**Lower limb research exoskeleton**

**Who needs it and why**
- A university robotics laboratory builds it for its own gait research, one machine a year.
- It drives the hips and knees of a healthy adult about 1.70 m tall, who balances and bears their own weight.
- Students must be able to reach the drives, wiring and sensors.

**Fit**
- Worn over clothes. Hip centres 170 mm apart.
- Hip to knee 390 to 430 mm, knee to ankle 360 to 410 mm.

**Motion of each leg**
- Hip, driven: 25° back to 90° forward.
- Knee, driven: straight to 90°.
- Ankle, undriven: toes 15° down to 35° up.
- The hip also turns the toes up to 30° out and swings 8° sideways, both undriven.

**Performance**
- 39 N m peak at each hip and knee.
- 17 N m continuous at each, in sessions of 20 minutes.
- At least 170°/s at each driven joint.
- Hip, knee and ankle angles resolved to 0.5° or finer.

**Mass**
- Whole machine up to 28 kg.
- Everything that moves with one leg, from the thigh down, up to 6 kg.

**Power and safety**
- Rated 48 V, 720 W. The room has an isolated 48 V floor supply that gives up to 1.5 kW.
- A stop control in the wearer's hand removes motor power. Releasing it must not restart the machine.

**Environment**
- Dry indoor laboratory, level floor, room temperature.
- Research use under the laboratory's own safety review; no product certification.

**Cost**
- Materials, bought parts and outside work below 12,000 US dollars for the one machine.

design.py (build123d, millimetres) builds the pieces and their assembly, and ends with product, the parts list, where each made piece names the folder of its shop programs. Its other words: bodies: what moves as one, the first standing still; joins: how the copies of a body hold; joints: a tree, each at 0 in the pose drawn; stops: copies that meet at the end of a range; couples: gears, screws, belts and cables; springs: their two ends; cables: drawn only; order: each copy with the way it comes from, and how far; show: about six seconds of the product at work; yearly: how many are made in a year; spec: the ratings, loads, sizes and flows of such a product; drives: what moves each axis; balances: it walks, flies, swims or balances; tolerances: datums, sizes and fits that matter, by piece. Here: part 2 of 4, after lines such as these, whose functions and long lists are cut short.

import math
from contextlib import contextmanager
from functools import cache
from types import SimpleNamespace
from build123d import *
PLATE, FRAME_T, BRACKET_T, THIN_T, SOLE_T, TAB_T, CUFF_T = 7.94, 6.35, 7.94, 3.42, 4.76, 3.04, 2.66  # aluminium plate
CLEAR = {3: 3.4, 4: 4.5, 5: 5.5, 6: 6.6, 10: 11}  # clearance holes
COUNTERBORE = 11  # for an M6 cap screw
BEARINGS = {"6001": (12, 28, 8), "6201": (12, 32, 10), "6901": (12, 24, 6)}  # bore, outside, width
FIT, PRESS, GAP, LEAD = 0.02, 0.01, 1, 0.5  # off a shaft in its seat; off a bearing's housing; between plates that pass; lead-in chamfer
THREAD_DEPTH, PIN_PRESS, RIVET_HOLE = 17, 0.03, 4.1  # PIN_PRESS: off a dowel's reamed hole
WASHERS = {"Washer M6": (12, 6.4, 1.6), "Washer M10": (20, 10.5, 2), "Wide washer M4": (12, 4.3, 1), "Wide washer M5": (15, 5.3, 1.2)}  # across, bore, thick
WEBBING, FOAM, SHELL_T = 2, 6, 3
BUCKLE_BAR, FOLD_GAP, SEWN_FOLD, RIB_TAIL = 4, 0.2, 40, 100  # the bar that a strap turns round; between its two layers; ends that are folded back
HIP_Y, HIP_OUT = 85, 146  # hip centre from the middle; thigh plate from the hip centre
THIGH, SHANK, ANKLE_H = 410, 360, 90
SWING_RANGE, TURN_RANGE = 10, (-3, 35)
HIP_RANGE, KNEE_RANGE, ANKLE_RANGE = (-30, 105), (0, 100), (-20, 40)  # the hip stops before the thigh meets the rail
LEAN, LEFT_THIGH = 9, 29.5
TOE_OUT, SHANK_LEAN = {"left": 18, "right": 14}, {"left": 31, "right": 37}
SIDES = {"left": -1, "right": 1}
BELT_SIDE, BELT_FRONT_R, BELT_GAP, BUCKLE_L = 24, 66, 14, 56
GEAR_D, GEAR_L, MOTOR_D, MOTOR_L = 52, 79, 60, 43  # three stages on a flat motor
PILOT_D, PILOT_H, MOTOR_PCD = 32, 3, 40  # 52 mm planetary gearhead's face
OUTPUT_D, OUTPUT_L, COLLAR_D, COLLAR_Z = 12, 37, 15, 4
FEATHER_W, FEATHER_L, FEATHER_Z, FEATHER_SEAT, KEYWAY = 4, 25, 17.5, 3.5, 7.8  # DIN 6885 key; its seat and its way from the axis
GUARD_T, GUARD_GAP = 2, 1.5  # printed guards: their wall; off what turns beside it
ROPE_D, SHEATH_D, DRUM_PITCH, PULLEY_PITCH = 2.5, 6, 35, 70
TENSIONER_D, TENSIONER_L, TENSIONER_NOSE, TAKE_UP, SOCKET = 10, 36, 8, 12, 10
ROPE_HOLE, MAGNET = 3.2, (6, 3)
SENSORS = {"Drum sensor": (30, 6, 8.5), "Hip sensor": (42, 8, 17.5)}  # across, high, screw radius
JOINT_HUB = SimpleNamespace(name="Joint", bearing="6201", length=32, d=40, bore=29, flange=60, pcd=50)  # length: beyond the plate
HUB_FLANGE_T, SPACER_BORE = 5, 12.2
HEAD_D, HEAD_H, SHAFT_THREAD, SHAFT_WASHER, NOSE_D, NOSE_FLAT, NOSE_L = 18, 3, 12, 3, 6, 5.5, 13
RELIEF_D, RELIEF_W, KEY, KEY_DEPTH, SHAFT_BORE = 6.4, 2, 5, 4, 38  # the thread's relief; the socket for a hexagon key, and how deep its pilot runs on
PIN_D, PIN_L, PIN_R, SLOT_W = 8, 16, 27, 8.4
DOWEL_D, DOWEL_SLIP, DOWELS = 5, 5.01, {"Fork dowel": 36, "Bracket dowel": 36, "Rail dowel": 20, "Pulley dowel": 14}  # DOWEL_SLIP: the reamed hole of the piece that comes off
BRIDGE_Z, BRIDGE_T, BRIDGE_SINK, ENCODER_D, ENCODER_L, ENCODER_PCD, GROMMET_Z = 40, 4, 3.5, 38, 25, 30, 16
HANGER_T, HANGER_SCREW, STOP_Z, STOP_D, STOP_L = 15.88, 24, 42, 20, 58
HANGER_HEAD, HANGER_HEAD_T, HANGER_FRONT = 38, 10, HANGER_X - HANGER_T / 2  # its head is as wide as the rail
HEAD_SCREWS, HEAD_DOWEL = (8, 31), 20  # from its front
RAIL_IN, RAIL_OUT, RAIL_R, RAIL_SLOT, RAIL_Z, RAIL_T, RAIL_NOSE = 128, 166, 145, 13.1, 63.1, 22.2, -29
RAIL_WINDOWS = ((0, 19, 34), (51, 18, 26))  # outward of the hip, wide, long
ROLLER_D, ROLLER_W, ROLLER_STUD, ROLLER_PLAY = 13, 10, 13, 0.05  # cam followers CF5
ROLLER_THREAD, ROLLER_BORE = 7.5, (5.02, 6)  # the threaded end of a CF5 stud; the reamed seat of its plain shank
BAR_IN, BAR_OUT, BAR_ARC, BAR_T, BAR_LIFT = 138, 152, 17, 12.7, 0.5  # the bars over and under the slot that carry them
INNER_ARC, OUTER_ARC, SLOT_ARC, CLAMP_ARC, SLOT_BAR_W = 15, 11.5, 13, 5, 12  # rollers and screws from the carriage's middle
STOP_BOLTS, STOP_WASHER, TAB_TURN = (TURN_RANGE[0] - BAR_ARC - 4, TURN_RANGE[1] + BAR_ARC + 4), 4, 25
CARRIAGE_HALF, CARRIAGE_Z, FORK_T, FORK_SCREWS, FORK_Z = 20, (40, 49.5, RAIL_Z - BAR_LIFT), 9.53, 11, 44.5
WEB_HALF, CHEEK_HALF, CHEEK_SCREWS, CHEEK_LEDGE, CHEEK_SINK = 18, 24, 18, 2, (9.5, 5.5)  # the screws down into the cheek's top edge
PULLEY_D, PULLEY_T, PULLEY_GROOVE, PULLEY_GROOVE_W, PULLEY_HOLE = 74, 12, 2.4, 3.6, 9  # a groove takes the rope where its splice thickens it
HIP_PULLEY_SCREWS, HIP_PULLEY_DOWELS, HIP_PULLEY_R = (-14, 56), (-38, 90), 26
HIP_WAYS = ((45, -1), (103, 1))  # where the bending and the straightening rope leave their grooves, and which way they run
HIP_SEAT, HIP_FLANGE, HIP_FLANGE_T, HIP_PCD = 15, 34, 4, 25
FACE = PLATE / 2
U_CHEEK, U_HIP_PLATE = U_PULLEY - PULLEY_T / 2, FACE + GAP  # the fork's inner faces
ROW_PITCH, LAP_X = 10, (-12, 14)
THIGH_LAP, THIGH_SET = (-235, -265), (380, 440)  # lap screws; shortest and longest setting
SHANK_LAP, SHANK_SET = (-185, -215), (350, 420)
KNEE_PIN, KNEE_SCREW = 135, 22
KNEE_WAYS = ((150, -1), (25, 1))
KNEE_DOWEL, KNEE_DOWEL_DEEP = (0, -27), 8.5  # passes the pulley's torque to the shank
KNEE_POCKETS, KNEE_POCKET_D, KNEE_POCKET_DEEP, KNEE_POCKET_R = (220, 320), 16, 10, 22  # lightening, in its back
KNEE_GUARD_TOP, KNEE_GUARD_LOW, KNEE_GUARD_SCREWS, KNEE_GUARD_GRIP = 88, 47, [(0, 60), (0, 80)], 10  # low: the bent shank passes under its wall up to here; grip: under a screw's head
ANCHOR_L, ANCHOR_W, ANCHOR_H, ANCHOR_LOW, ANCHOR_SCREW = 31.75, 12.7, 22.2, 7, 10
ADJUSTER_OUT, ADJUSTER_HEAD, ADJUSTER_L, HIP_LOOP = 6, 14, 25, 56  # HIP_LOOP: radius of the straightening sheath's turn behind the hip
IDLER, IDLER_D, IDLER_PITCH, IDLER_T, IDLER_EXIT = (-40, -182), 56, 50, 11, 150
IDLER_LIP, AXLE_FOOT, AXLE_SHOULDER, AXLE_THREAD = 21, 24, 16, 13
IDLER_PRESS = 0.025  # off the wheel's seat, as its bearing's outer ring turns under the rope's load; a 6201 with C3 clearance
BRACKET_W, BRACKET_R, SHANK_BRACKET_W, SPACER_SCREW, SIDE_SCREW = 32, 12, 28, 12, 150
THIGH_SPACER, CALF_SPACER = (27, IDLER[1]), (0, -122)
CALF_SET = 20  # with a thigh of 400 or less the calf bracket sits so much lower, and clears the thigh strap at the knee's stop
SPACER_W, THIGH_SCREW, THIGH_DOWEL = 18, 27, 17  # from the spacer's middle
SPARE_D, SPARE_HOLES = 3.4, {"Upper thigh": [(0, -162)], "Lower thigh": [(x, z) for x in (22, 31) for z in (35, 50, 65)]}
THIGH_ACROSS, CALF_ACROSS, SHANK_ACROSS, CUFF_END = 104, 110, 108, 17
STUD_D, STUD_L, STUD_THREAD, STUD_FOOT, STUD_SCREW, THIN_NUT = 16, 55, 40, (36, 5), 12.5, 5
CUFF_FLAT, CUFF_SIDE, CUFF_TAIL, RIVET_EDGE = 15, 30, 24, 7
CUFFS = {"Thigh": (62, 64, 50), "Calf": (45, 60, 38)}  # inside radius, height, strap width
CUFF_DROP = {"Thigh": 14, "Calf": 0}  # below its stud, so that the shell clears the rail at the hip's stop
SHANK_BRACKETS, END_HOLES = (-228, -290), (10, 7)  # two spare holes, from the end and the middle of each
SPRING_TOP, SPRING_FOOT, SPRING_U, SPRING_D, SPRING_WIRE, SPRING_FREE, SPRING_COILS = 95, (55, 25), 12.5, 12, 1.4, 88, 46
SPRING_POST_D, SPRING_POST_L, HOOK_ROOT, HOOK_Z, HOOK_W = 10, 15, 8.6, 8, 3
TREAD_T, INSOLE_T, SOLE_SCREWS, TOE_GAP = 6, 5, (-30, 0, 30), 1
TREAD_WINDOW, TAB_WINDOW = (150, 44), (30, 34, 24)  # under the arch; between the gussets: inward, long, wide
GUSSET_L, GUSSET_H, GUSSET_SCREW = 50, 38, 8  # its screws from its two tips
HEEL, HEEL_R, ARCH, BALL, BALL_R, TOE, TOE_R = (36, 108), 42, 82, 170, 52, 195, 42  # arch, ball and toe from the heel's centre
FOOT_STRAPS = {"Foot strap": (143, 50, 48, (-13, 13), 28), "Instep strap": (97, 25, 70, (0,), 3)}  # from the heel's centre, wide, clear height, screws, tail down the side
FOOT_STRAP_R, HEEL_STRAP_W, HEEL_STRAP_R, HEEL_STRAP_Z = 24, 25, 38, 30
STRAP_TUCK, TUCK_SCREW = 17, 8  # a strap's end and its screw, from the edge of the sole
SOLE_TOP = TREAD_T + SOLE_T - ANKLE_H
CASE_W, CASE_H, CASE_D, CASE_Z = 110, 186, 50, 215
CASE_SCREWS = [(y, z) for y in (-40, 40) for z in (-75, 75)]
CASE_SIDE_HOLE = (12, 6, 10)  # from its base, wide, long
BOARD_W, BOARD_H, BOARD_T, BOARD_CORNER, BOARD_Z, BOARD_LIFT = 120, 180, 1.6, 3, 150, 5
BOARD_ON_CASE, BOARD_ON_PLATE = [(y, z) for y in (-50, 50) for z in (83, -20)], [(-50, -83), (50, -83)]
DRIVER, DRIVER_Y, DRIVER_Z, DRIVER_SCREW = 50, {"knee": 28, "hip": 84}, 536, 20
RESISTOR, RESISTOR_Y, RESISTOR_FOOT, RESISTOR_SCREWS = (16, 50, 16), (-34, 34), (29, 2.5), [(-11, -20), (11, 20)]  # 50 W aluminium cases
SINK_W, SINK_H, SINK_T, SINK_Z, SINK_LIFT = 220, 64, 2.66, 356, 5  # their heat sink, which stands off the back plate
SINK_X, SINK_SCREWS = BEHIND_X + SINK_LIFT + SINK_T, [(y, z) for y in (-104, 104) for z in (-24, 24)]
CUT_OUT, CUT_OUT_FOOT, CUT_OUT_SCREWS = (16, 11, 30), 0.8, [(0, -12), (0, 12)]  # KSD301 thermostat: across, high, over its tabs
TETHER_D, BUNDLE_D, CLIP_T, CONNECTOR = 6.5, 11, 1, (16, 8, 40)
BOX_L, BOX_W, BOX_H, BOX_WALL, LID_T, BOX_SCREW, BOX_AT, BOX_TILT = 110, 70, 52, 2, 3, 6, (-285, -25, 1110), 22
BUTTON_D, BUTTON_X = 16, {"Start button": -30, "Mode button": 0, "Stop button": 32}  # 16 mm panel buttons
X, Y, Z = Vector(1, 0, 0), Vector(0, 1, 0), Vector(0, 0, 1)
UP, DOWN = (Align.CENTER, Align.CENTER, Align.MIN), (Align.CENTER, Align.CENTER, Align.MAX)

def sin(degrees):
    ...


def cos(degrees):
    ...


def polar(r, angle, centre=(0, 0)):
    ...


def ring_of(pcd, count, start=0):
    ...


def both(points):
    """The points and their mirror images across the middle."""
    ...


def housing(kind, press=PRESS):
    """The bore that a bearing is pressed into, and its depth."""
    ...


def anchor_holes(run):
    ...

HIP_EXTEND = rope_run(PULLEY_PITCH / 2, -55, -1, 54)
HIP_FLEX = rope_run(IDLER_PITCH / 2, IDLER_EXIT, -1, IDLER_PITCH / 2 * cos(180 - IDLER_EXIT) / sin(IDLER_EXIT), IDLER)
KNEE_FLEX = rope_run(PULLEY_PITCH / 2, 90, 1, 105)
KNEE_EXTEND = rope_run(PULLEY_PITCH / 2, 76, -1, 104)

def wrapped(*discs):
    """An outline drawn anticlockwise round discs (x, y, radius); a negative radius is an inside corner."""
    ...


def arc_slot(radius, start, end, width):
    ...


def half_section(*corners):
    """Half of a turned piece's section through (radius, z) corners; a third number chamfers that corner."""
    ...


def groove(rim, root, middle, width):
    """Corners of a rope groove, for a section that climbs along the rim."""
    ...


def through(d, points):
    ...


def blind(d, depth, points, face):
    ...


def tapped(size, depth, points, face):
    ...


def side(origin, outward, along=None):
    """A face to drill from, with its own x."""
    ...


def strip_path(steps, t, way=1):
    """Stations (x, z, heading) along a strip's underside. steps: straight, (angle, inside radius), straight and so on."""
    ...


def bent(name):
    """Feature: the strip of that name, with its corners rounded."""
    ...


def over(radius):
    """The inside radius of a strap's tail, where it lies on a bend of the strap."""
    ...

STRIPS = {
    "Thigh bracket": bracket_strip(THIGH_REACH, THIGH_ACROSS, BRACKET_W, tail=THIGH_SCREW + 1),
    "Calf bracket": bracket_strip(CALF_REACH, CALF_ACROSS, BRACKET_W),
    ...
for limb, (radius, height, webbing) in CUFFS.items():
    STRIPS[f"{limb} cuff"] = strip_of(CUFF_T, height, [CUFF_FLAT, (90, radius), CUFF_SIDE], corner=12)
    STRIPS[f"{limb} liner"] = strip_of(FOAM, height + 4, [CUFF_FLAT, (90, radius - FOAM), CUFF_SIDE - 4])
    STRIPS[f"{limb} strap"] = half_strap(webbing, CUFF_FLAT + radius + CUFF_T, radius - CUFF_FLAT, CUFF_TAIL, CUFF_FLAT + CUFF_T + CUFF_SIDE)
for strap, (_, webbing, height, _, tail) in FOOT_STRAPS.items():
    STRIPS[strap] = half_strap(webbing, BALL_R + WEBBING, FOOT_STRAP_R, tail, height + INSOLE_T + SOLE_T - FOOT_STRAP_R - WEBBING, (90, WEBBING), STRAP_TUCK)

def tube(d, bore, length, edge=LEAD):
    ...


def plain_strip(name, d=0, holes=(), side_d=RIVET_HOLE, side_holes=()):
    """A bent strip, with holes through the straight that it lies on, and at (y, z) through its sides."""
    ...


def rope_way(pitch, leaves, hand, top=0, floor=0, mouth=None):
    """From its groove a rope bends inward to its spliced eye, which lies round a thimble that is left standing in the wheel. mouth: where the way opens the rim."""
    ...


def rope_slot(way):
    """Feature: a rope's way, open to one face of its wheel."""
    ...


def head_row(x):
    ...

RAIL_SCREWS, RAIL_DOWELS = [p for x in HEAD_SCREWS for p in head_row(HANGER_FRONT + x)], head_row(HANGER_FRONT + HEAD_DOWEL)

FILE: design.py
@cache
def make_rail_hanger():
    """z is rearward. Its head reaches back over the stop post, for two rows of screws and two dowels."""
    half, front, r = HANGER_SCREW + 9, -HANGER_T / 2, 2
    top = side((0, RAIL_Z, front), Y, Z)
    with BuildPart() as part:
        extrude(wrapped((0, 0, 17), (half - 8, 38, 8), (half - r, RAIL_Z - r, r), (r - half, RAIL_Z - r, r), (8 - half, 38, 8)), amount=HANGER_T / 2, both=True)
        with BuildSketch(Plane.XY.offset(front)), Locations((0, RAIL_Z - HANGER_HEAD_T / 2)):
            RectangleRounded(2 * half, HANGER_HEAD_T, r)
        extrude(amount=HANGER_HEAD)
        extrude(arc_slot(STOP_Z, 90 - SWING_RANGE, 90 + SWING_RANGE, STOP_D + 0.4), amount=HANGER_T, both=True, mode=Mode.SUBTRACT)
        through(BEARINGS["6001"][0], [(0, 0)])
        tapped(6, 15, head_row(HEAD_SCREWS[0]), top)
        blind(6, HANGER_HEAD_T, head_row(HEAD_SCREWS[1]), top)
        blind(DOWEL_D - PIN_PRESS, HANGER_HEAD_T, head_row(HEAD_DOWEL), top)
    return part.part


@cache
def make_hip_rail():
    """Curved about the wearer's hip: x rearward, y outward. Its rear end straightens into a pad for the hanger."""
    front, rear, inner = HANGER_FRONT, HANGER_FRONT + HANGER_HEAD, -HANGER_SCREW - 9
    tail, heel = math.degrees(math.acos(front / RAIL_IN)), math.degrees(math.acos(rear / RAIL_OUT))
    with BuildPart() as part:
        with BuildSketch() as sketch:
            with BuildLine():
                outer = ThreePointArc(*[polar(RAIL_OUT, a) for a in (heel, 70, 90 - RAIL_NOSE)])
                bore = ThreePointArc(*[polar(RAIL_IN, a) for a in (tail, 70, 90 - RAIL_NOSE)])
                Line(outer @ 1, bore @ 1)
                Polyline(bore @ 0, (front, inner), (rear, inner), outer @ 0)
            make_face()
            fillet(sketch.vertices(), 6)
        extrude(amount=RAIL_T / 2, both=True)
        extrude(arc_slot(RAIL_R, 90 - STOP_BOLTS[1], 90 - STOP_BOLTS[0], RAIL_SLOT), amount=RAIL_T, both=True, mode=Mode.SUBTRACT)
        with BuildSketch():  # lightening windows
            for y, wide, long in RAIL_WINDOWS:
                with Locations(((front + rear) / 2, y)):
                    RectangleRounded(wide, long, 8)
        extrude(amount=RAIL_T, both=True, mode=Mode.SUBTRACT)
        through(CLEAR[6], RAIL_SCREWS)
        through(DOWEL_SLIP, RAIL_DOWELS)
    return part.part


CLAMP_SCREWS = both([polar(RAIL_R, 90 - CLAMP_ARC)])
SLOT_ROLLERS = both([polar(RAIL_R, 90 - SLOT_ARC)])
BAR_ROLLERS = [(polar(r, 90 + k * arc), Vector(*polar(way, 90 + k * arc))) for r, arc, way in ((BAR_IN, INNER_ARC, -1), (BAR_OUT, OUTER_ARC, 1)) for k in (-1, 1)]  # seat, axis
ROLLER_Z = ROLLER_D / 2 + ROLLER_PLAY - BAR_LIFT  # their axes, from the face of the bar that lies toward the rail
SPACER_H = RAIL_T + 2 * BAR_LIFT
CHEEK_TOPS = both([(CHEEK_SCREWS, U_CHEEK - FORK_T / 2)])


def bar_corners():
    """A roller bar's outline about the hip: each roller's seat is a flat, square to the rail's radius."""
    right = [polar(r / cos(at - arc), 90 - at) for r, arc, at in
             ((BAR_IN, INNER_ARC, INNER_ARC / 2), (BAR_IN, INNER_ARC, BAR_ARC), (BAR_OUT, OUTER_ARC, BAR_ARC), (BAR_OUT, OUTER_ARC, OUTER_ARC / 2))]
    return right + [(-x, y) for x, y in right[::-1]]


def roller_seat(face):
    """Feature: a reamed seat for a stud's plain shank, and its thread beyond."""
    blind(*ROLLER_BORE, [(0, 0)], face)
    blind(5, BAR_OUT - BAR_IN + 1, [(0, 0)], face)


def roller_threads(y, z):
    """Feature: a bar's four seats, with the hip's centre at y."""
    for (x, out), axis in BAR_ROLLERS:
        roller_seat(side((x, y + out, z), axis))


@cache
def make_carriage_spacer():
    """Stands in the rail's slot and sets the rollers' play; its two ears carry the rollers that run on the slot's walls."""
    with BuildPart() as part:
        extrude(arc_slot(RAIL_R, 90 - SLOT_ARC, 90 + SLOT_ARC, SLOT_BAR_W), amount=ROLLER_STUD)
        extrude(arc_slot(RAIL_R, 90 - 1.5 * CLAMP_ARC, 90 + 1.5 * CLAMP_ARC, SLOT_BAR_W), amount=SPACER_H)
        through(CLEAR[6], CLAMP_SCREWS)
        for seat in SLOT_ROLLERS:
            roller_seat(side((*seat, ROLLER_STUD), Z))
    return part.part


@cache
def make_carriage_plate():
    """Carries the four rollers that run on top of the rail."""
    with BuildPart() as part:
        with BuildSketch():
            Polygon(*bar_corners(), align=None)
        extrude(amount=BAR_T)
        through(CLEAR[6], CLAMP_SCREWS)
        roller_threads(0, ROLLER_Z)
    return part.part


@cache
def make_hip_carriage():
    """A tee under the rail: hip plate and cheek lie against its web and butt on its flange, whose two arms carry four rollers. y is outward."""
    low, shoulder, top = CARRIAGE_Z
    middle, web = (U_CHEEK + U_HIP_PLATE) / 2, U_HIP_PLATE - U_CHEEK
    with BuildPart() as part:
        with BuildSketch(Plane.XY.offset(shoulder)) as flange:
            Polygon(*[(x, y - HIP_OUT) for x, y in bar_corners()], align=None)
            with Locations((0, middle)):
                Rectangle(2 * CARRIAGE_HALF, web + 2 * FORK_T)
            with Locations((0, U_CHEEK - FORK_T - CHEEK_LEDGE)):
                Rectangle(2 * CHEEK_HALF, web + CHEEK_LEDGE, align=(Align.CENTER, Align.MIN))
            fillet([v for v in flange.vertices() if round(abs(v.X), 2) in (CARRIAGE_HALF, CHEEK_HALF)], 3.5)
        extrude(amount=top - shoulder)
        with Locations((0, middle, low)):
            Box(2 * WEB_HALF, web, shoulder - low, align=UP)
        through(CLEAR[5], CHEEK_TOPS)
        blind(*CHEEK_SINK, CHEEK_TOPS, Plane.XY.offset(top))
        tapped(6, 11, [(x, y - HIP_OUT) for x, y in CLAMP_SCREWS], Plane.XY.offset(top))
        roller_threads(-HIP_OUT, top - ROLLER_Z)
        face = side((0, middle + web / 2, FORK_Z), Y, X)
        blind(5, web, both([(FORK_SCREWS, 0)]), face)
        blind(DOWEL_D - PIN_PRESS, web, [(0, 0)], face)
    return part.part


def fork_plate(half, *below):
    """Features of both plates of the hip fork: the outline, a bearing's seat in the face on z = 0, screw and dowel holes."""
    seat, width = housing("6001")
    top = CARRIAGE_Z[1]
    extrude(wrapped(*below, (half - 1, top - 1, 1), (1 - half, top - 1, 1)), amount=-FORK_T)
    blind(seat, width, [(0, 0)], Plane.XY)
    blind(22, width + 0.4, [(0, 0)], Plane.XY)
    through(14.5, [(0, 0)])
    through(CLEAR[5], both([(FORK_SCREWS, FORK_Z)]))
    through(DOWEL_SLIP, [(0, FORK_Z)])


@cache
def make_hip_plate():
    with BuildPart() as part:
        fork_plate(CARRIAGE_HALF + 1, (0, 0, 19))
    return part.part


@cache
def make_hip_cheek():
    """Passes the hip's whole torque: two screws draw its milled top edge up against the carriage's flange. Drilled for either leg."""
    with BuildPart() as part:
        fork_plate(CHEEK_HALF, (-20, -12, 13), (20, -12, 13))
        tapped(5, 14, both([(CHEEK_SCREWS, 0)]), side((0, CARRIAGE_Z[1], -FORK_T / 2), Y, X))
        for d, angles in ((CLEAR[5], HIP_PULLEY_SCREWS), (DOWEL_D - PIN_PRESS, HIP_PULLEY_DOWELS)):
            through(d, [polar(HIP_PULLEY_R, a) for a in sorted({a for angle in angles for a in (angle, 180 - angle)})])
        through(3, both([(SENSORS["Hip sensor"][2], 0)]))
    return part.part


def pulley_rim():
    rim, half = PULLEY_D / 2, PULLEY_T / 2
    return [(rim, -half, LEAD), *[c for s in (-1, 1) for c in groove(rim, (PULLEY_PITCH - ROPE_D) / 2, s * PULLEY_GROOVE, PULLEY_GROOVE_W)], (rim, half, LEAD)]


def pulley_way(leaves, hand, face, level):
    """A way from one face of a pulley down to the far wall of a groove; both are -1 or 1."""
    return rope_way(PULLEY_PITCH, leaves, hand, face * PULLEY_T / 2, level * PULLEY_GROOVE - face * PULLEY_GROOVE_W / 2, polar(PULLEY_D / 2 + 1, leaves + 3 * hand))


HIP_EYES = [pulley_way(*way, level, level) for level, way in zip((-1, 1), HIP_WAYS)]
KNEE_EYES = [pulley_way(*way, -1, level) for level, way in zip((-1, 1), KNEE_WAYS)]


@cache
def make_hip_pulley():
    """Two dowels centre it on the cheek and take its torque. One rope's eye lies under the cheek, the other under the thigh."""
    bore = HIP_FLANGE / 2 + 0.5
    with BuildPart() as part:
        revolve(half_section((bore, -PULLEY_T / 2), *pulley_rim(), (bore, PULLEY_T / 2)), Axis.Z)
        extrude(arc_slot(PIN_R, 270 - HIP_RANGE[1], 270 - HIP_RANGE[0], SLOT_W), amount=PULLEY_T, both=True, mode=Mode.SUBTRACT)
        through(5, [polar(HIP_PULLEY_R, a) for a in HIP_PULLEY_SCREWS])
        through(DOWEL_SLIP, [polar(HIP_PULLEY_R, a) for a in HIP_PULLEY_DOWELS])
        for eye in HIP_EYES:
            rope_slot(eye)
    return part.part


HIP_SHAFT_IN = U_CHEEK + FACE  # the inner bearing's face, from the thigh's inner face
HIP_SHAFT_END = HIP_SHAFT_IN - FORK_T + 1


@cache
def make_hip_shaft():
    """z = 0 lies on the thigh's inner face."""
    d, seat, out = BEARINGS["6001"][0], (HIP_SEAT - FIT) / 2, PLATE + GAP - 0.1
    r, inner = (d - FIT) / 2, HIP_SHAFT_IN + 0.1
    with BuildPart() as part:
        revolve(half_section((0, HIP_SHAFT_END), (r, HIP_SHAFT_END, LEAD), (r, inner), (HIP_SEAT / 2, inner), (HIP_SEAT / 2, -HIP_FLANGE_T),
                             (HIP_FLANGE / 2, -HIP_FLANGE_T, LEAD), (HIP_FLANGE / 2, 0, LEAD), (seat, 0), (seat, out, 0.3), (r, out), (r, out + FORK_T, LEAD), (0, out + FORK_T)), Axis.Z)
        through(CLEAR[4], ring_of(HIP_PCD, 4, 45))
        blind(MAGNET[0] + 0.1, MAGNET[1], [(0, 0)], side((0, 0, HIP_SHAFT_END), -Z))
    return part.part


@cache
def make_rail_tab():
    with BuildPart() as part:
        bent("Rail tab")
        blind(CLEAR[10], TAB_T, [(0, 0)], Plane.XY.offset(TAB_T))
        x, z, _ = strip_path(STRIPS["Rail tab"].ahead, TAB_T)[-1]
        blind(7.5, TAB_T, [(0, 0)], side((x, 0, z - 11), X))
    return part.part


# ---- Leg

def rows(lap, shortest, longest, nominal):
    """The holes that a lap's screws find over all settings of a link's length."""
    return [(x, z) for x in LAP_X for z in range(lap[0] + nominal - shortest, lap[1] + nominal - longest - 1, -ROW_PITCH)]


def hub_seat(pin_angle, start):
    """Feature: a hub's bore and screw holes, and the stop pin's hole."""
    through(JOINT_HUB.d, [(0, 0)])
    through(4, ring_of(JOINT_HUB.pcd, 4, start))
    through(PIN_D - PIN_PRESS, [polar(PIN_R, pin_angle)])


@cache
def make_upper_thigh():
    with BuildPart() as part:
        extrude(wrapped((0, 0, 26), (-22, -301, 8), (24, -301, 8), (46, -228, -12), (58, -194, 6), (72, -112, 8), (74, -24, 9), (40, 12, -10)), amount=FACE, both=True)
        extrude(wrapped((44, -76, 16), (6, -72, 12), (4, -142, 12), (40, -140, 14)), amount=PLATE, both=True, mode=Mode.SUBTRACT)
        through(HIP_SEAT, [(0, 0)])
        through(4, ring_of(HIP_PCD, 4, 45))
        through(PIN_D - PIN_PRESS, [(0, -PIN_R)])
        through(5, rows(THIGH_LAP, *THIGH_SET, THIGH) + anchor_holes(HIP_EXTEND))
        for d, apart in ((6, THIGH_SCREW), (DOWEL_SLIP, THIGH_DOWEL)):
            through(d, [(THIGH_SPACER[0] + s * apart, THIGH_SPACER[1]) for s in (-1, 1)])
        through(SPARE_D, SPARE_HOLES["Upper thigh"])
    return part.part


@cache
def make_lower_thigh():
    """About the knee."""
    top = THIGH + THIGH_LAP[0] + 14
    with BuildPart() as part:
        extrude(wrapped((0, 0, 37), (58, 4, 8), (86, 48, 6), (66, 112, -14), (24, top - 8, 8), (-21, top - 8, 8)), amount=FACE, both=True)
        hub_seat(KNEE_PIN, 0)
        through(CLEAR[5], [(x, THIGH + z) for x in LAP_X for z in THIGH_LAP])
        through(5, anchor_holes(KNEE_FLEX) + anchor_holes(KNEE_EXTEND))
        through(3, KNEE_GUARD_SCREWS)
        through(SPARE_D, SPARE_HOLES["Lower thigh"])
    return part.part


@cache
def make_upper_shank():
    holes = rows(SHANK_LAP, *SHANK_SET, SHANK)
    end = holes[-1][1] - 3
    with BuildPart() as part:
        extrude(wrapped((0, 0, 37), (-29, -96, 8), (-35, -150, -12), (-13, end, 7), (15, end, 7), (23, -168, 10)), amount=FACE, both=True)
        extrude(arc_slot(PIN_R, KNEE_PIN - KNEE_RANGE[1], KNEE_PIN, SLOT_W), amount=PLATE, both=True, mode=Mode.SUBTRACT)
        through(BEARINGS["6001"][0], [(0, 0)])
        through(DOWEL_D - PIN_PRESS, [KNEE_DOWEL])
        through(6, both([(KNEE_SCREW, 0)]) + both([(SPACER_SCREW, CALF_SPACER[1] - lower) for lower in (0, CALF_SET)]))
        through(CLEAR[5], holes)
    return part.part


@cache
def make_lower_shank():
    """About the ankle."""
    top = SHANK + SHANK_LAP[0] + 13
    with BuildPart() as part:
        extrude(wrapped((0, 0, JOINT_HUB.flange / 2 + 1), (16, top - 8, 8), (-14, top - 8, 8)), amount=FACE, both=True)
        hub_seat(90, 45)
        through(5, [(x, SHANK + z) for x in LAP_X for z in SHANK_LAP] + both([(SPACER_SCREW, SHANK + z) for z in SHANK_BRACKETS]))
    return part.part


@cache
def make_knee_pulley():
    """The left knee's disc; z points outward. The shaft's head and the two ropes' eyes lie in its back, open until it is screwed on."""
    half = PULLEY_T / 2
    with BuildPart() as part:
        revolve(half_section((HEAD_D / 2 + 0.05, -half, LEAD), *pulley_rim(), (PULLEY_HOLE / 2, half),
                             (PULLEY_HOLE / 2, HEAD_H + 0.5 - half), (HEAD_D / 2 + 0.05, HEAD_H + 0.5 - half)), Axis.Z)
        through(CLEAR[6], both([(KNEE_SCREW, 0)]))
        blind(COUNTERBORE, 6.5, both([(KNEE_SCREW, 0)]), Plane.XY.offset(half))
        blind(DOWEL_SLIP, KNEE_DOWEL_DEEP, [(0, 0)], side((*KNEE_DOWEL, -half), -Z))
        for eye in KNEE_EYES:
            rope_slot(eye)
        with Locations(*[(*polar(KNEE_POCKET_R, a), -half) for a in KNEE_POCKETS]):
            Cylinder(KNEE_POCKET_D / 2, KNEE_POCKET_DEEP, align=UP, mode=Mode.SUBTRACT)
    return part.part


@cache
def make_right_knee_pulley():
    pulley = make_knee_pulley()
    with BuildPart() as part:
        mirror(pulley, Plane.YZ)
    return part.part


@cache
def make_knee_guard():
    """Stands on the lower thigh, over the pulley and its two ropes; z is outward. Alike front and rear, so that it serves either leg."""
    shank, inside = PLATE + GAP, PULLEY_D / 2 + GUARD_GAP
    roof = shank + PULLEY_T + GUARD_GAP
    ropes = [(run.tangent[0] + (KNEE_GUARD_TOP - run.tangent[1]) * cos(run.heading) / sin(run.heading), KNEE_GUARD_TOP) for run in (KNEE_FLEX, KNEE_EXTEND)]

    def outline(wall):
        half, top, r = inside + wall, KNEE_GUARD_TOP + wall, 3
        return wrapped((0, 0, half), (half - r, top - r, r), (r - half, top - r, r))

    with BuildPart() as part:
        extrude(outline(GUARD_T), amount=roof + GUARD_T, dir=Z)
        extrude(outline(0), amount=roof, dir=Z, mode=Mode.SUBTRACT)
        with Locations((0, KNEE_GUARD_LOW, 0)):  # room for the shank
            Box(4 * inside, 4 * inside, shank + GUARD_GAP, align=(Align.CENTER, Align.MAX, Align.MIN), mode=Mode.SUBTRACT)
        with Locations(*both(ropes)):  # slots, open toward the thigh, so that it comes off with the ropes in place
            Box(6, 4 * GUARD_T, roof - 3, align=UP, mode=Mode.SUBTRACT)
        with Locations(*KNEE_GUARD_SCREWS):
            Cylinder(5, roof + GUARD_T, align=UP)
        through(CLEAR[3], KNEE_GUARD_SCREWS)
        blind(6.4, roof + GUARD_T - KNEE_GUARD_GRIP, KNEE_GUARD_SCREWS, Plane.XY.offset(roof + GUARD_T))
    return part.part


@cache
def make_sheath_anchor():
    """Takes an adjuster along y: low above its link, or high when it is turned over."""
    with BuildPart() as part:
        with BuildSketch():
            RectangleRounded(ANCHOR_L, ANCHOR_W, 2)
        extrude(amount=ANCHOR_H)
        through(CLEAR[5], both([(ANCHOR_SCREW, 0)]))
        blind(6, ANCHOR_W, [(0, 0)], side((0, ANCHOR_W / 2, ANCHOR_LOW), Y))
    return part.part


@cache
def make_bracket_spacer():
    with BuildPart() as part:
        with BuildSketch():
            SlotCenterToCenter(2 * SPACER_SCREW, SPACER_W)
        extrude(amount=ANCHOR_H)
        through(CLEAR[6], both([(SPACER_SCREW, 0)]))
        through(12, [(0, 0)])
    return part.part


@cache
def make_thigh_spacer():
    """Two dowels, pressed into it, pass the bending rope's pull from the bracket to the thigh."""
    with BuildPart() as part:
        with BuildSketch():
            SlotCenterToCenter(2 * THIGH_SCREW, SPACER_W)
            SlotOverall(2 * (THIGH_DOWEL - DOWEL_D) - 2, 12, mode=Mode.SUBTRACT)
        extrude(amount=ANCHOR_H)
        through(CLEAR[6], both([(THIGH_SCREW, 0)]))
        through(DOWEL_D - PIN_PRESS, both([(THIGH_DOWEL, 0)]))
    return part.part


def stud_seat(name):
    """Where a cuff's stud stands on the inside of its bracket's short leg: (x, z)."""
    x, z, _ = strip_path(STRIPS[name].ahead, STRIPS[name].t)[-1]
    return x - STRIPS[name].t, z - CUFF_END


def cuff_bracket(name, screws):
    bent(name)
    blind(CLEAR[6], BRACKET_T, both([(screws, 0)]), Plane.XY.offset(BRACKET_T))
    x, z = stud_seat(name)
    blind(CLEAR[10], BRACKET_T, [(0, 0)], side((x, 0, z), -X))


@cache
def make_thigh_bracket():
    """Also carries the idler wheel and its sheath anchor; drilled for either leg."""
    along = [(THIGH_SPACER[0] - x, s * (z - THIGH_SPACER[1])) for x, z in anchor_holes(HIP_FLEX) for s in (-1, 1)]
    with BuildPart() as part:
        cuff_bracket("Thigh bracket", THIGH_SCREW)
        blind(DOWEL_SLIP, BRACKET_T, both([(THIGH_DOWEL, 0)]), Plane.XY.offset(BRACKET_T))
        blind(5, BRACKET_T, along + [(SIDE_SCREW, 0)], Plane.XY.offset(BRACKET_T))
        blind(BEARINGS["6201"][0], BRACKET_T, [(THIGH_SPACER[0] - IDLER[0], 0)], Plane.XY.offset(BRACKET_T))
    return part.part


@cache
def make_calf_bracket():
    with BuildPart() as part:
        cuff_bracket("Calf bracket", SPACER_SCREW)
    return part.part


@cache
def make_shank_bracket():
    with BuildPart() as part:
        bent("Shank bracket")
        blind(CLEAR[5], THIN_T, both([(SPACER_SCREW, 0)]), Plane.XY.offset(THIN_T))
        blind(5, THIN_T, [(SPRING_TOP, 0)], Plane.XY.offset(THIN_T))
        x, z, _ = strip_path(STRIPS["Shank bracket"].ahead, THIN_T)[-1]
        blind(CLEAR[5], THIN_T, both([(END_HOLES[1], 0)]), side((x, 0, z - END_HOLES[0]), X, Y))
    return part.part


ROPE_HIGH = ANCHOR_H - ANCHOR_LOW
IDLER_SEAT = ROPE_HIGH - IDLER_T / 2  # the bearing's underside, above the bracket
AXLE_SPIGOT = BRACKET_T - 0.5


@cache
def make_idler_wheel():
    (seat, width), half = housing("6201", IDLER_PRESS), IDLER_T / 2
    with BuildPart() as part:
        revolve(half_section((IDLER_LIP / 2, -half), (IDLER_D / 2, -half, LEAD), *groove(IDLER_D / 2, (IDLER_PITCH - ROPE_D) / 2, 0, PULLEY_GROOVE_W), (IDLER_D / 2, half, LEAD),
                             (seat / 2, half, LEAD), (seat / 2, half - width), (IDLER_LIP / 2, half - width)), Axis.Z)
    return part.part


@cache
def make_idler_axle():
    """Its spigot fills the bracket, and an M8 nut draws its foot down."""
    d, _, width = BEARINGS["6201"]
    r, top, end = (d - FIT) / 2, IDLER_SEAT + width - 0.3, -AXLE_SPIGOT
    with BuildPart() as part:
        revolve(half_section((0, end - SHAFT_THREAD), (4, end - SHAFT_THREAD, 1), (4, end - RELIEF_W), (RELIEF_D / 2, end - RELIEF_W), (RELIEF_D / 2, end), (r, end, LEAD), (r, 0),
                             (AXLE_FOOT / 2, 0, LEAD), (AXLE_FOOT / 2, HUB_FLANGE_T, LEAD), (AXLE_SHOULDER / 2, HUB_FLANGE_T), (AXLE_SHOULDER / 2, IDLER_SEAT),
                             (r, IDLER_SEAT), (r, top, LEAD), (0, top)), Axis.Z)
        tapped(5, AXLE_THREAD, [(0, 0)], Plane.XY.offset(top))
    return part.part


STUD_SCREWS = [(0, s * STUD_SCREW) for s in (-1, 1)]


@cache
def make_cuff_stud():
    """Its foot lies on the cuff; it is screwed along the bracket's bolt to set the cuff on the leg's line, and locked by a nut."""
    foot, thick = STUD_FOOT
    with BuildPart() as part:
        revolve(half_section((0, 0), (foot / 2, 0, LEAD), (foot / 2, thick, LEAD), (STUD_D / 2, thick), (STUD_D / 2, STUD_L, LEAD), (0, STUD_L)), Axis.Z)
        tapped(10, STUD_THREAD, [(0, 0)], Plane.XY.offset(STUD_L))
        through(5, STUD_SCREWS)
    return part.part


def cuff_rivets(limb, below=0):
    """The two rivets of each strap half: along the limb, and forward of the shell's back."""
    radius, _, webbing = CUFFS[limb]
    return both([(webbing / 2 - RIVET_EDGE, CUFF_T + radius + CUFF_SIDE / 2 - below)])


def cuff_depth(limb):
    """From the shell's back to the outside of the closed strap."""
    return 2 * (CUFFS[limb][0] + CUFF_T) + CUFF_SIDE + WEBBING


def cuff_screws(limb):
    return [(x, y + CUFF_DROP[limb]) for x, y in STUD_SCREWS]


def cuff_shell(limb):
    return plain_strip(f"{limb} cuff", CLEAR[5], cuff_screws(limb), side_holes=cuff_rivets(limb))


def cuff_liner(limb):
    return plain_strip(f"{limb} liner", 11, cuff_screws(limb), 9, cuff_rivets(limb, CUFF_T))


def cuff_strap(limb):
    return plain_strip(f"{limb} strap", side_holes=[(y, cuff_depth(limb) - z) for y, z in cuff_rivets(limb)])


@cache
def make_thigh_cuff():
    return cuff_shell("Thigh")


@cache
def make_thigh_liner():
    return cuff_liner("Thigh")


@cache
def make_thigh_strap():
    return cuff_strap("Thigh")


@cache
def make_calf_cuff():
    return cuff_shell("Calf")


@cache
def make_calf_liner():
    return cuff_liner("Calf")


@cache
def make_calf_strap():
    return cuff_strap("Calf")


@cache
def make_shin_guard():
    return plain_strip("Shin guard")


@cache
def make_shin_pad():
    return plain_strip("Shin pad")


# ---- Foot

GUSSETS = SOLE_SCREWS[::2]
GUSSET_TOPS, GUSSET_TOES = [(x, SOLE_TOP + GUSSET_H - GUSSET_SCREW) for x in GUSSETS], [(x, FACE + GUSSET_L - GUSSET_SCREW) for x in GUSSETS]


@cache
def make_ankle_plate():
    half = SOLE_SCREWS[-1] + 10
    with BuildPart() as part:
        extrude(wrapped((0, 0, 37), (2 - half, SOLE_TOP + 2, 2), (half - 2, SOLE_TOP + 2, 2), (52, -22, -16), (*SPRING_FOOT, 8)), amount=FACE, both=True)
        extrude(arc_slot(PIN_R, 90 + ANKLE_RANGE[0], 90 + ANKLE_RANGE[1], SLOT_W), amount=PLATE, both=True, mode=Mode.SUBTRACT)
        extrude(wrapped((-7, -42, 15), (7, -42, 15)), amount=PLATE, both=True, mode=Mode.SUBTRACT)
        through(BEARINGS["6001"][0], [(0, 0)])
        through(5, [SPRING_FOOT])
        through(CLEAR[5], GUSSET_TOPS)
        tapped(5, 15, [(x, 0) for x in SOLE_SCREWS], side((0, SOLE_TOP, 0), -Y, X))
    return part.part


@cache
def make_sole_gusset():
    """Braces the corner between ankle plate and sole: x inward, y up."""
    tip = 2 * GUSSET_SCREW
    with BuildPart() as part:
        with BuildSketch():
            Polygon((0, 0), (GUSSET_L, 0), (GUSSET_L, tip), (tip, GUSSET_H), (0, GUSSET_H), align=None)
        extrude(amount=FACE, both=True)
        tapped(5, 14, [(0, 0)], side((0, GUSSET_H - GUSSET_SCREW, 0), -X))
        tapped(5, 13, [(0, 0)], side((GUSSET_L - GUSSET_SCREW, 0, 0), -Y))
    return part.part

def on_foot(length, aside=0):
    """A place on the sole, so far ahead of the heel's centre and inward of the foot's middle line: x rearward, y inward."""
    return HEEL[0] - length, HEEL[1] + aside


STRAP_SCREWS = [on_foot(at + along, s * (BALL_R - TUCK_SCREW)) for at, _, _, screws, _ in FOOT_STRAPS.values() for along in screws for s in (-1, 1)] + [on_foot(TUCK_SCREW - HEEL_R)]


def sole_outline(inset=0):
    """Its sides are parallel where the straps turn under it."""
    heel, arch, ball, toe = ((*on_foot(length), r - inset) for length, r in ((0, HEEL_R), (ARCH, BALL_R), (BALL, BALL_R), (TOE, TOE_R)))
    return wrapped(heel, arch, ball, toe, ball, arch)


@cache
def make_sole_plate():
    """It ends under the ball of the foot and rolls over that edge; tread, toe pad and insole bend with the toes."""
    r = 3
    ball = [(*on_foot(BALL - r, s * (BALL_R - r)), r) for s in (1, -1)]
    tab = [(SOLE_SCREWS[0] - 26, HEEL[1] - BALL_R - 16, -16), (SOLE_SCREWS[0] - 1, 0, 9), (SOLE_SCREWS[-1] + 1, 0, 9)]
    with BuildPart() as part:
        extrude(wrapped((*on_foot(0), HEEL_R), (*on_foot(ARCH), BALL_R), *ball, *tab), amount=SOLE_T / 2, both=True)
        with BuildSketch(), Locations((0, TAB_WINDOW[0])):
            SlotOverall(*TAB_WINDOW[1:])
        extrude(amount=SOLE_T, both=True, mode=Mode.SUBTRACT)
        through(CLEAR[5], [(x, 0) for x in SOLE_SCREWS] + GUSSET_TOES)
        through(4, STRAP_SCREWS)
    return part.part


@cache
def make_toe_pad():
    """Fills the sole ahead of its plate."""
    with BuildPart() as part:
        extrude(sole_outline(), amount=SOLE_T / 2, both=True)
        split(bisect_by=Plane.YZ.offset(on_foot(BALL + TOE_GAP)[0]), keep=Keep.BOTTOM)
    return part.part


@cache
def make_tread():
    """Under the foot only, so that the ankle plate's tab stays off the floor."""
    with BuildPart() as part:
        extrude(sole_outline(), amount=TREAD_T / 2, both=True)
        with BuildSketch():  # room for the straps' ends
            with Locations(*[on_foot((ARCH + BALL) / 2, s * BALL_R) for s in (-1, 1)]):
                RectangleRounded(BALL - ARCH, 2 * STRAP_TUCK + 2, 2)
            with Locations(on_foot(-HEEL_R)):
                RectangleRounded(2 * STRAP_TUCK + 2, HEEL_STRAP_W + 3, 2)
            with Locations(on_foot(ARCH)):
                SlotOverall(*TREAD_WINDOW)
        extrude(amount=TREAD_T, both=True, mode=Mode.SUBTRACT)
    return part.part


@cache
def make_insole():
    with BuildPart() as part:
        extrude(sole_outline(2), amount=INSOLE_T / 2, both=True)
    return part.part


def strap_crown(name):
    """From the outside of a foot strap's top to the outside of its end under the sole."""
    return strip_path(STRIPS[name].ahead, WEBBING)[-1][1]


def sandal_strap(name):
    with BuildPart() as part:
        bent(name)
        blind(CLEAR[4], WEBBING, [(BALL_R - TUCK_SCREW - BUCKLE_L / 2, y) for y in FOOT_STRAPS[name][3]], Plane.XY.offset(strap_crown(name)))
    return part.part


@cache
def make_foot_strap():
    return sandal_strap("Foot strap")


@cache
def make_instep_strap():
    return sandal_strap("Instep strap")


@cache
def make_heel_stay():
    return plain_strip("Heel stay", CLEAR[4], [(0, 0)])


@cache
def make_heel_strap():
    return plain_strip("Heel strap")


@cache
def make_spring_post():
    """The spring's hook lies in its groove."""
    r = SPRING_POST_D / 2
    with BuildPart() as part:
        revolve(half_section((CLEAR[5] / 2, 0), (r, 0, 0.3), *groove(r, HOOK_ROOT / 2, HOOK_Z, HOOK_W), (r, SPRING_POST_L, 0.3), (CLEAR[5] / 2, SPRING_POST_L)), Axis.Z)
    return part.part


def spring_ends(name):
    """The two posts' centres in the shank's x and z."""
    lift = math.degrees(math.atan2(SPRING_FOOT[1], SPRING_FOOT[0])) - SHANK_LEAN[name]
    return Vector(SPRING_TOP, SHANK_BRACKETS[0]), Vector(*polar(math.hypot(*SPRING_FOOT), lift, (0, -SHANK)))


def spring_length(name):
    top, foot = spring_ends(name)
    return (top - foot).length - SPRING_POST_D


@cache
def make_left_ankle_spring():
    return tube(SPRING_D, SPRING_D - 2 * SPRING_WIRE, spring_length("left"), 0)


@cache
def make_right_ankle_spring():
    return tube(SPRING_D, SPRING_D - 2 * SPRING_WIRE, spring_length("right"), 0)


# ---- Electrics

BOX_SCREWS = both([(BOX_L / 2 - BOX_SCREW, s * (BOX_W / 2 - BOX_SCREW)) for s in (-1, 1)])
GLAND_AT = (34, 0)


@cache
def make_button_box():
    with BuildPart() as part:
        with BuildSketch():
            RectangleRounded(BOX_L, BOX_W, 4)
        extrude(amount=-BOX_H)
        with BuildSketch():
            Rectangle(BOX_L - 2 * BOX_WALL, BOX_W - 2 * BOX_WALL)
            with Locations(*BOX_SCREWS):
                RectangleRounded(10, 10, 3, mode=Mode.SUBTRACT)
        extrude(amount=BOX_WALL - BOX_H, mode=Mode.SUBTRACT)
        blind(2.3, 9, BOX_SCREWS, Plane.XY)
        through(12.4, [GLAND_AT])
    return part.part


@cache
def make_box_lid():
    with BuildPart() as part:
        with BuildSketch():
            RectangleRounded(BOX_L, BOX_W, 4)
        extrude(amount=LID_T)
        through(CLEAR[3], BOX_SCREWS)
        through(BUTTON_D + 0.2, [(x, 0) for x in BUTTON_X.values()])
    return part.part


RESISTOR_FEET = [(y + a, z) for y in RESISTOR_Y for a, z in RESISTOR_SCREWS]


@cache
def make_heat_sink():
    """Carries the two brake resistors and their cut-out, on thermal paste, with air on both faces."""
    with BuildPart() as part:
        with BuildSketch():
            RectangleRounded(SINK_W, SINK_H, 5)
        extrude(amount=-SINK_T)
        through(CLEAR[3], SINK_SCREWS + RESISTOR_FEET + CUT_OUT_SCREWS)
    return part.part


@cache
def make_controller_board():
    with BuildPart() as part:
        with BuildSketch():
            RectangleRounded(BOARD_W, BOARD_H, BOARD_CORNER)
        extrude(amount=BOARD_T)
        through(3.2, BOARD_ON_CASE + BOARD_ON_PLATE)
    return part.part


# ---- Bought units

@cache
def make_gear_motor():
    with BuildPart() as part:
        revolve(half_section((0, -GEAR_L - MOTOR_L), (MOTOR_D / 2, -GEAR_L - MOTOR_L, 1.5), (MOTOR_D / 2, -GEAR_L, 0.8), (GEAR_D / 2, -GEAR_L),
                             (GEAR_D / 2, -GEAR_L + 9), (GEAR_D / 2 - 0.5, -GEAR_L + 9.5), (GEAR_D / 2, -GEAR_L + 10), (GEAR_D / 2, -10), (GEAR_D / 2 - 0.5, -9.5), (GEAR_D / 2, -9),
                             (GEAR_D / 2, 0), ((PILOT_D - 0.04) / 2, 0), ((PILOT_D - 0.04) / 2, PILOT_H, LEAD), (0, PILOT_H)), Axis.Z)
        blind(COLLAR_D + 0.04, PILOT_H + 15, [(0, 0)], Plane.XY.offset(PILOT_H))
        blind(5, 9.4, ring_of(MOTOR_PCD, 4, 45), Plane.XY)
    return part.part


def feather_key():
    """The key's outline on its seat."""
    with BuildSketch(mode=Mode.PRIVATE) as sketch:
        SlotOverall(FEATHER_L, FEATHER_W, rotation=90)
    return Plane((FEATHER_SEAT, 0, FEATHER_Z), x_dir=Y, z_dir=X) * sketch.sketch


@cache
def make_motor_shaft():
    r = (OUTPUT_D - FIT) / 2
    with BuildPart() as part:
        revolve(half_section((0, -15), ((COLLAR_D - FIT) / 2, -15), ((COLLAR_D - FIT) / 2, COLLAR_Z), (r, COLLAR_Z), (r, OUTPUT_L, LEAD), (0, OUTPUT_L)), Axis.Z)
        extrude(feather_key(), amount=FEATHER_W, mode=Mode.SUBTRACT)
    return part.part


@cache
def make_drum_key():
    with BuildPart() as part:
        extrude(feather_key(), amount=FEATHER_W)
    return part.part


@cache
def make_sensor(name):
    d, high, screws = SENSORS[name]
    with BuildPart() as part:
        revolve(half_section((0, 0), (d / 2, 0), (d / 2, high, 0.4), (0, high)), Axis.Z)
        through(3.2, [(0, s * screws) for s in (-1, 1)])
    return part.part


@cache
def make_encoder():
    with BuildPart() as part:
        revolve(half_section((5.05, 0), (ENCODER_D / 2, 0), (ENCODER_D / 2, ENCODER_L, 2), (0, ENCODER_L), (0, 14), (5.05, 14)), Axis.Z)
        blind(3, 6, ring_of(ENCODER_PCD, 2, 90), side((0, 0, 0), -Z, X))
        with Locations(side((0, ENCODER_D / 2 - 1, GROMMET_Z), Y)):  # the lead's grommet
            Cylinder(4, 6, align=UP)
    return part.part


@cache
def make_encoder_rotor():
    with BuildPart() as part:
        with BuildSketch():
            Circle(5)
            with BuildSketch(mode=Mode.SUBTRACT):
                Circle(NOSE_D / 2 + 0.02)
                with Locations((NOSE_FLAT + 0.02, 0)):
                    Rectangle(NOSE_D, NOSE_D, mode=Mode.SUBTRACT)
        extrude(amount=14)
    return part.part


@cache
def make_converter():
    """Its case is perforated along both sides and the top; the screw terminals stand at the bottom."""
    with BuildPart() as part:
        Box(CASE_W, CASE_H, CASE_D, align=UP)
        with Locations((0, 0, 8)):
            Box(CASE_W - 2, CASE_H - 2, CASE_D - 16, align=UP, mode=Mode.SUBTRACT)
        with BuildSketch(Plane.YZ):
            with Locations(*[(CASE_H / 2 - 14 - 7 * k - 3.5 * (row % 2), 22 + 5.5 * row) for k in range(12) for row in range(4)]):
                Circle(1.9)
            with Locations((0, CASE_SIDE_HOLE[0])):
                SlotOverall(*CASE_SIDE_HOLE[:0:-1])
        extrude(amount=CASE_W, both=True, mode=Mode.SUBTRACT)
        blind(3.8, 1, [(7 * k + 3.5 * (row % 2), 6 * row - 9) for k in range(-6, 6) for row in range(4)], side((0, CASE_H / 2, CASE_D / 2), Y, X))
        with Locations((0, -CASE_H / 2 - 7, 8)):
            Box(84, 14, 16, align=UP)
        with Locations(side((-48, -CASE_H / 2, 19), -Y)):  # the output's trimmer
            Cylinder(3.5, 12, align=UP)
        blind(4, 7, CASE_SCREWS, side((0, 0, 0), -Z, X))
        blind(3, 7, [(y, BOARD_Z + z - CASE_Z) for y, z in BOARD_ON_CASE], Plane.XY.offset(CASE_D))  # rivet nuts, added to its cover for the board
    return part.part


@cache
def make_motor_driver():
    """A module on four pillars, heat sink above its board. Its three sockets face downward, and take plugs that are wired on the bench."""
    with BuildPart() as part:
        with Locations(*both([(DRIVER_SCREW, -DRIVER_SCREW), (DRIVER_SCREW, DRIVER_SCREW)])):
            Cylinder(3, 12, align=UP)
        with Locations((0, -DRIVER / 2 + 5, 2)):
            Box(32, 10, 10, align=UP)
        with Locations(*[(10 * k, -DRIVER / 2 + 3, 3.5) for k in (-1, 0, 1)]):
            Box(8.5, 6, 7, align=UP, mode=Mode.SUBTRACT)
        with Locations((0, 0, 12)):
            Box(DRIVER, DRIVER, 5, align=UP)
        with Locations(*[(0, 11 * k, 17) for k in range(-2, 3)]):
            Box(34, 2.5, 19, align=UP)
        blind(3, 8, [(k * DRIVER_SCREW, -k * DRIVER_SCREW) for k in (-1, 1)], side((0, 0, 0), -Z, X))
    return part.part


@cache
def make_button(head, high):
    """Panel face at z = 0, with an M16x1 neck."""
    with BuildPart() as part:
        revolve(half_section((0, -28), (7, -28), (7, -12), (BUTTON_D / 2, -12), (BUTTON_D / 2, 0), (10, 0), (10, 4, 1), (6, 4), (6, high - 5),
                             (head / 2, high - 5), (head / 2, high, 2.5), (0, high)), Axis.Z)
    return part.part


@cache
def make_gland():
    with BuildPart() as part:
        revolve(half_section((3.3, -8), (6, -8), (6, 0), (7.5, 0), (7.5, 3.5), (6, 3.5), (6, 5.5), (8.3, 5.5), (8.3, 22, 2.5), (3.3, 22)), Axis.Z)
    return part.part


@cache
def make_adjuster():
    """Origin under its head, which seats a 6 mm sheath."""
    bore, seat = ROPE_HOLE / 2, SHEATH_D / 2 + 0.05
    with BuildPart() as part:
        revolve(half_section((bore, -ADJUSTER_L), (3, -ADJUSTER_L, LEAD), (3, 0), (4.5, 0), (4.5, ADJUSTER_HEAD, 0.8), (seat, ADJUSTER_HEAD), (seat, ADJUSTER_HEAD - SOCKET), (bore, ADJUSTER_HEAD - SOCKET)), Axis.Z)
    return part.part


@cache
def make_tensioner():
    """A sprung seat for a 6 mm sheath, set just home: it is solid while its rope pulls, and comes out to keep the idle rope taut."""
    bore, seat, r, cup = ROPE_HOLE / 2, SHEATH_D / 2 + 0.05, TENSIONER_D / 2, TENSIONER_L - SOCKET
    with BuildPart() as part:
        revolve(half_section((bore, -TENSIONER_NOSE), (3, -TENSIONER_NOSE, LEAD), (3, 0), (r, 0), (r, cup + 2, LEAD), (r - 1, cup + 2), (r - 1, TENSIONER_L),
                             (seat, TENSIONER_L), (seat, cup), (bore, cup)), Axis.Z)
        with Locations(side((seat + 0.2, 0, TENSIONER_L - 4), X)):  # the screw that keeps the sheath in its seat
            Cylinder(2, 4, align=UP)
    return part.part


@cache
def make_roller_stud():
    """A cam follower's stud, origin on the face that it is screwed against."""
    with BuildPart() as part:
        revolve(half_section((0, -ROLLER_STUD), (2.5, -ROLLER_STUD, LEAD), (2.5, 0), (4.5, 0), (4.5, 0.45), (3.5, 0.45), (3.5, ROLLER_W - 0.45),
                             (4.5, ROLLER_W - 0.45), (4.5, ROLLER_W), (0, ROLLER_W)), Axis.Z)
        with BuildSketch(Plane.XY.offset(ROLLER_W)):
            RegularPolygon(1.5, 6, major_radius=False)
        extrude(amount=-3, mode=Mode.SUBTRACT)
    return part.part


@cache
def make_roller_ring():
    with BuildPart() as part:
        revolve(half_section((3.53, 0.5), (ROLLER_D / 2, 0.5, 0.3), (ROLLER_D / 2, ROLLER_W - 0.5, 0.3), (3.53, ROLLER_W - 0.5)), Axis.Z)
    return part.part


@cache
def make_brake_resistor():
    (wide, long, high), (across, thick) = RESISTOR, RESISTOR_FOOT
    with BuildPart() as part:
        Box(wide, long, high, align=UP)
        with Locations(*[(math.copysign(across / 4, x), y) for x, y in RESISTOR_SCREWS]):
            Box(across / 2, 10, thick, align=UP)
        with Locations(side((0, 0, high / 2), Y)):  # its two solder pins
            Cylinder(1.2, long + 20)
        through(3.2, RESISTOR_SCREWS)
    return part.part


@cache
def make_cut_out():
    d, high, tabs = CUT_OUT
    with BuildPart() as part:
        extrude(wrapped((*CUT_OUT_SCREWS[0], 4), (0, 0, d / 2 + 1), (*CUT_OUT_SCREWS[1], 4), (0, 0, d / 2 + 1)), amount=CUT_OUT_FOOT, dir=Z)
        Cylinder(d / 2, high, align=UP)
        with Locations((0, 0, high - 1)):
            Box(tabs, 6.3, 0.8)
        through(3.2, CUT_OUT_SCREWS)
    return part.part


@cache
def make_connector():
    """A keyed plug and socket, mated, with their sleeves."""
    wide, thick, long = CONNECTOR
    with BuildPart() as part:
        with BuildSketch() as sketch:
            Rectangle(wide, thick)
            chamfer(sketch.vertices().group_by(Axis.X)[-1], 2.5)
        extrude(amount=long)
    return part.part


@cache
def make_buckle(width):
    """Side release buckle, flush with the strap on the wearer's side (+z). Each end of the strap turns round a bar and leaves under a lip, which locks it."""
    outside = -BUCKLE_BAR - WEBBING - 1
    with BuildPart() as part:
        with BuildSketch(Plane.XY.offset(outside)):
            RectangleRounded(BUCKLE_L, width + 8, 3)
            with Locations((0, -width / 2 - 8), (0, width / 2 + 8)):
                Circle(9, mode=Mode.SUBTRACT)
        extrude(amount=WEBBING - outside)
        with Locations(*both([(BELT_GAP + 3, 0)])):
            Box(15, width + 1, -2 * outside, mode=Mode.SUBTRACT)
        with Locations(*[(k * BUCKLE_L / 2, 0, -over(0)) for k in (-1, 1)]):
            Box(10, width + 1, -outside, align=UP, mode=Mode.SUBTRACT)
        with Locations(*[side((k * BELT_GAP, 0, -BUCKLE_BAR / 2), Y) for k in (-1, 1)]):
            Cylinder(BUCKLE_BAR / 2 - FIT, width + 2)
    return part.part


@cache
def make_cable_clip(d):
    """A P-clip: its screw at the origin, its eye along y."""
    with BuildPart() as part:
        with BuildSketch(Plane.XZ):
            with Locations(clip_eye(d)):
                Circle(d / 2 + CLIP_T + 0.1)
            with Locations((-7, 0)):
                Rectangle(clip_eye(d)[0] + 7, CLIP_T, align=(Align.MIN, Align.MIN))
            with Locations(clip_eye(d)):
                Circle(d / 2 + 0.05, mode=Mode.SUBTRACT)
        extrude(amount=6, both=True)
        through(CLEAR[6], [(0, 0)])
    return part.part


def clip_eye(d):
    return d / 2 + 8, d / 2 + CLIP_T + 0.3


@cache
def make_strap_clip():
    with BuildPart() as part:
        with BuildSketch():
            RectangleRounded(36, 18, 4)
            with Locations(*both([(11, 0)])):
                SlotOverall(12, 4, rotation=90, mode=Mode.SUBTRACT)
        extrude(amount=5)
        through(RIVET_HOLE, [(0, 0)])
    return part.part


# ---- Standard parts

HEADS = {"ISO4762": {3: (5.5, 3, 2.5), 4: (7, 4, 3), 5: (8.5, 5, 4), 6: (10, 6, 5)},
         "ISO7380": {3: (5.7, 1.65, 2), 4: (7.6, 2.2, 2.5), 5: (9.5, 2.75, 3), 6: (10.5, 3.3, 4)}}  # across, high, key


@cache
def make_screw(standard, size, length):
    d, high, key = HEADS[standard][size]
    crown = [(d / 2, high, size / 10)] if standard == "ISO4762" else [(d / 2, 0.2 * high), (0.38 * d, 0.7 * high), (0.66 * key, high)]
    with BuildPart() as part:
        revolve(half_section((0, -length), (size / 2, -length, size / 10), (size / 2, 0), (d / 2, 0), *crown, (0, high)), Axis.Z)
        with BuildSketch(Plane.XY.offset(high)):
            RegularPolygon(key / 2, 6, major_radius=False)
        extrude(amount=-0.55 * high, mode=Mode.SUBTRACT)
    return part.part


@cache
def make_hexagon(flats, high, bore=0, shank=None):
    """A nut or pillar, or with a shank (diameter, length) a bolt."""
    with BuildPart() as part:
        with BuildSketch():
            RegularPolygon(flats / 2, 6, major_radius=False)
        extrude(amount=high)
        if bore:
            Hole(bore / 2)
        if shank:
            Cylinder(shank[0] / 2, shank[1], align=DOWN)
    return part.part


@cache
def make_pin(d, length, align=UP):
    with BuildPart() as part:
        Cylinder(d / 2, length, align=align)
        chamfer(part.edges().filter_by(GeomType.CIRCLE), 0.4)
    return part.part


@cache
def make_round_head(d, length, head, high, tail=False):
    """A tapping screw, or with a tail a rivet as set."""
    dome = [(head / 2, 0), (0.35 * head, 0.7 * high), (0, high)]
    with BuildPart() as part:
        revolve(half_section(*([(r, -length - z) for r, z in dome[::-1]] if tail else [(0, -length)]), (d / 2, -length), (d / 2, 0), *dome), Axis.Z)
    return part.part


@cache
def make_washer(d, bore, t):
    return tube(d, bore, t, 0)


@cache
def make_inner_ring(kind):
    bore, outside, width = BEARINGS[kind]
    return tube(bore + 0.32 * (outside - bore), bore, width, 0)


@cache
def make_outer_ring(kind):
    bore, outside, width = BEARINGS[kind]
    return tube(outside, bore + 0.35 * (outside - bore), width, 0.3)


# ---- The pose

HIP_Z = ANKLE_H + THIGH * cos(LEFT_THIGH) + SHANK * cos(SHANK_LEAN["left"])
PELVIS = Pos(0, 0, HIP_Z) * Rot(0, -LEAN, 0)
HAND = Pos(BOX_AT) * Rot(0, BOX_TILT, 0)
SINK = PELVIS * Location(side((SINK_X, 0, SINK_Z), X, Y))
INLET = PELVIS * Location(side((210, -50, -80), -Z, X))  # the tether's connector, on the converter's short lead


def posed(name):
    s, lean = SIDES[name], SHANK_LEAN[name]
    yaw = -s * TOE_OUT[name]
    swing = math.degrees(math.asin(sin(LEAN) / cos(LEAN) * sin(yaw) / cos(yaw)))
    rail = PELVIS * Pos(0, s * HIP_Y, 0) * Rot(swing, 0, 0)
    carriage = rail * Rot(0, 0, yaw) * Pos(0, s * HIP_OUT, 0)
    forward = math.degrees(math.acos((HIP_Z - ANKLE_H - SHANK * cos(lean)) / THIGH))
    hip = forward + math.degrees(math.asin(Plane(carriage).x_dir.Z))
    thigh = carriage * Rot(0, hip, 0)
    shank = thigh * Pos(0, 0, -THIGH) * Rot(0, -forward - lean, 0)
    foot = shank * Pos(0, 0, -SHANK) * Rot(0, lean, 0)
    return SimpleNamespace(name=name, s=s, out=s * Y, rail=rail, carriage=carriage, thigh=thigh, shank=shank, foot=foot,
                           swing=s * swing, hip=hip, knee=forward + lean, ankle=lean, at=lambda x, u, z: Vector(x, s * u, z))


LEGS = [posed(name) for name in SIDES]


def point(frame, *local):
    return [round(v, 3) for v in (frame * Pos(*local)).position]


def way(frame, local):
    return [round(v, 5) + 0.0 for v in (frame * Pos(Vector(local).normalized())).position - frame.position]


def laid(frame, origin, z, x=None):
    return frame * Location(side(origin, z, x))


# ---- Assembly: each call is one step of the order, and notes the places, bodies and joins of its copies

PLACES, BODIES, JOINS, ORDER, SCREWS = {}, {"frame": []}, [], [], {}
BENCH = [ORDER]
TRAVEL = 120


def put(piece, body, frame, *origins, z=Z, x=None, come=None, travel=TRAVEL, along_with=False):
    """Copies at the origins of that frame, their own z and x as given; they come from `come`, or along their z."""
    first = len(PLACES.setdefault(piece, []))
    PLACES[piece] += [laid(frame, origin, z, x) for origin in origins]
    copies = [f"{piece}-{k + 1}" for k in range(first, len(PLACES[piece]))]
    BODIES.setdefault(body, []).extend(copies)
    if along_with:
        BENCH[-1][-1]["put"] += copies
    else:
        BENCH[-1].append({"put": list(copies), **({"from": way(frame, come or z), "travel": travel} if BENCH[-1] else {})})
    return copies[0] if len(copies) == 1 else copies


def screw(size, length, body, frame, *origins, z=Z, button=False, kind=None, lock=False, washer=None):
    piece = f"{kind or ('Button screw' if button else 'Cap screw')} M{size}x{length}" + ", thread lock" * lock
    if washer:
        put(washer, body, frame, *origins, z=z, travel=15)
        origins = [Vector(origin) + z * WASHERS[washer][2] for origin in origins]
    SCREWS[piece] = ("ISO7380" if button else "ISO4762", size, length)
    return put(piece, body, frame, *origins, z=z, travel=length + 15)
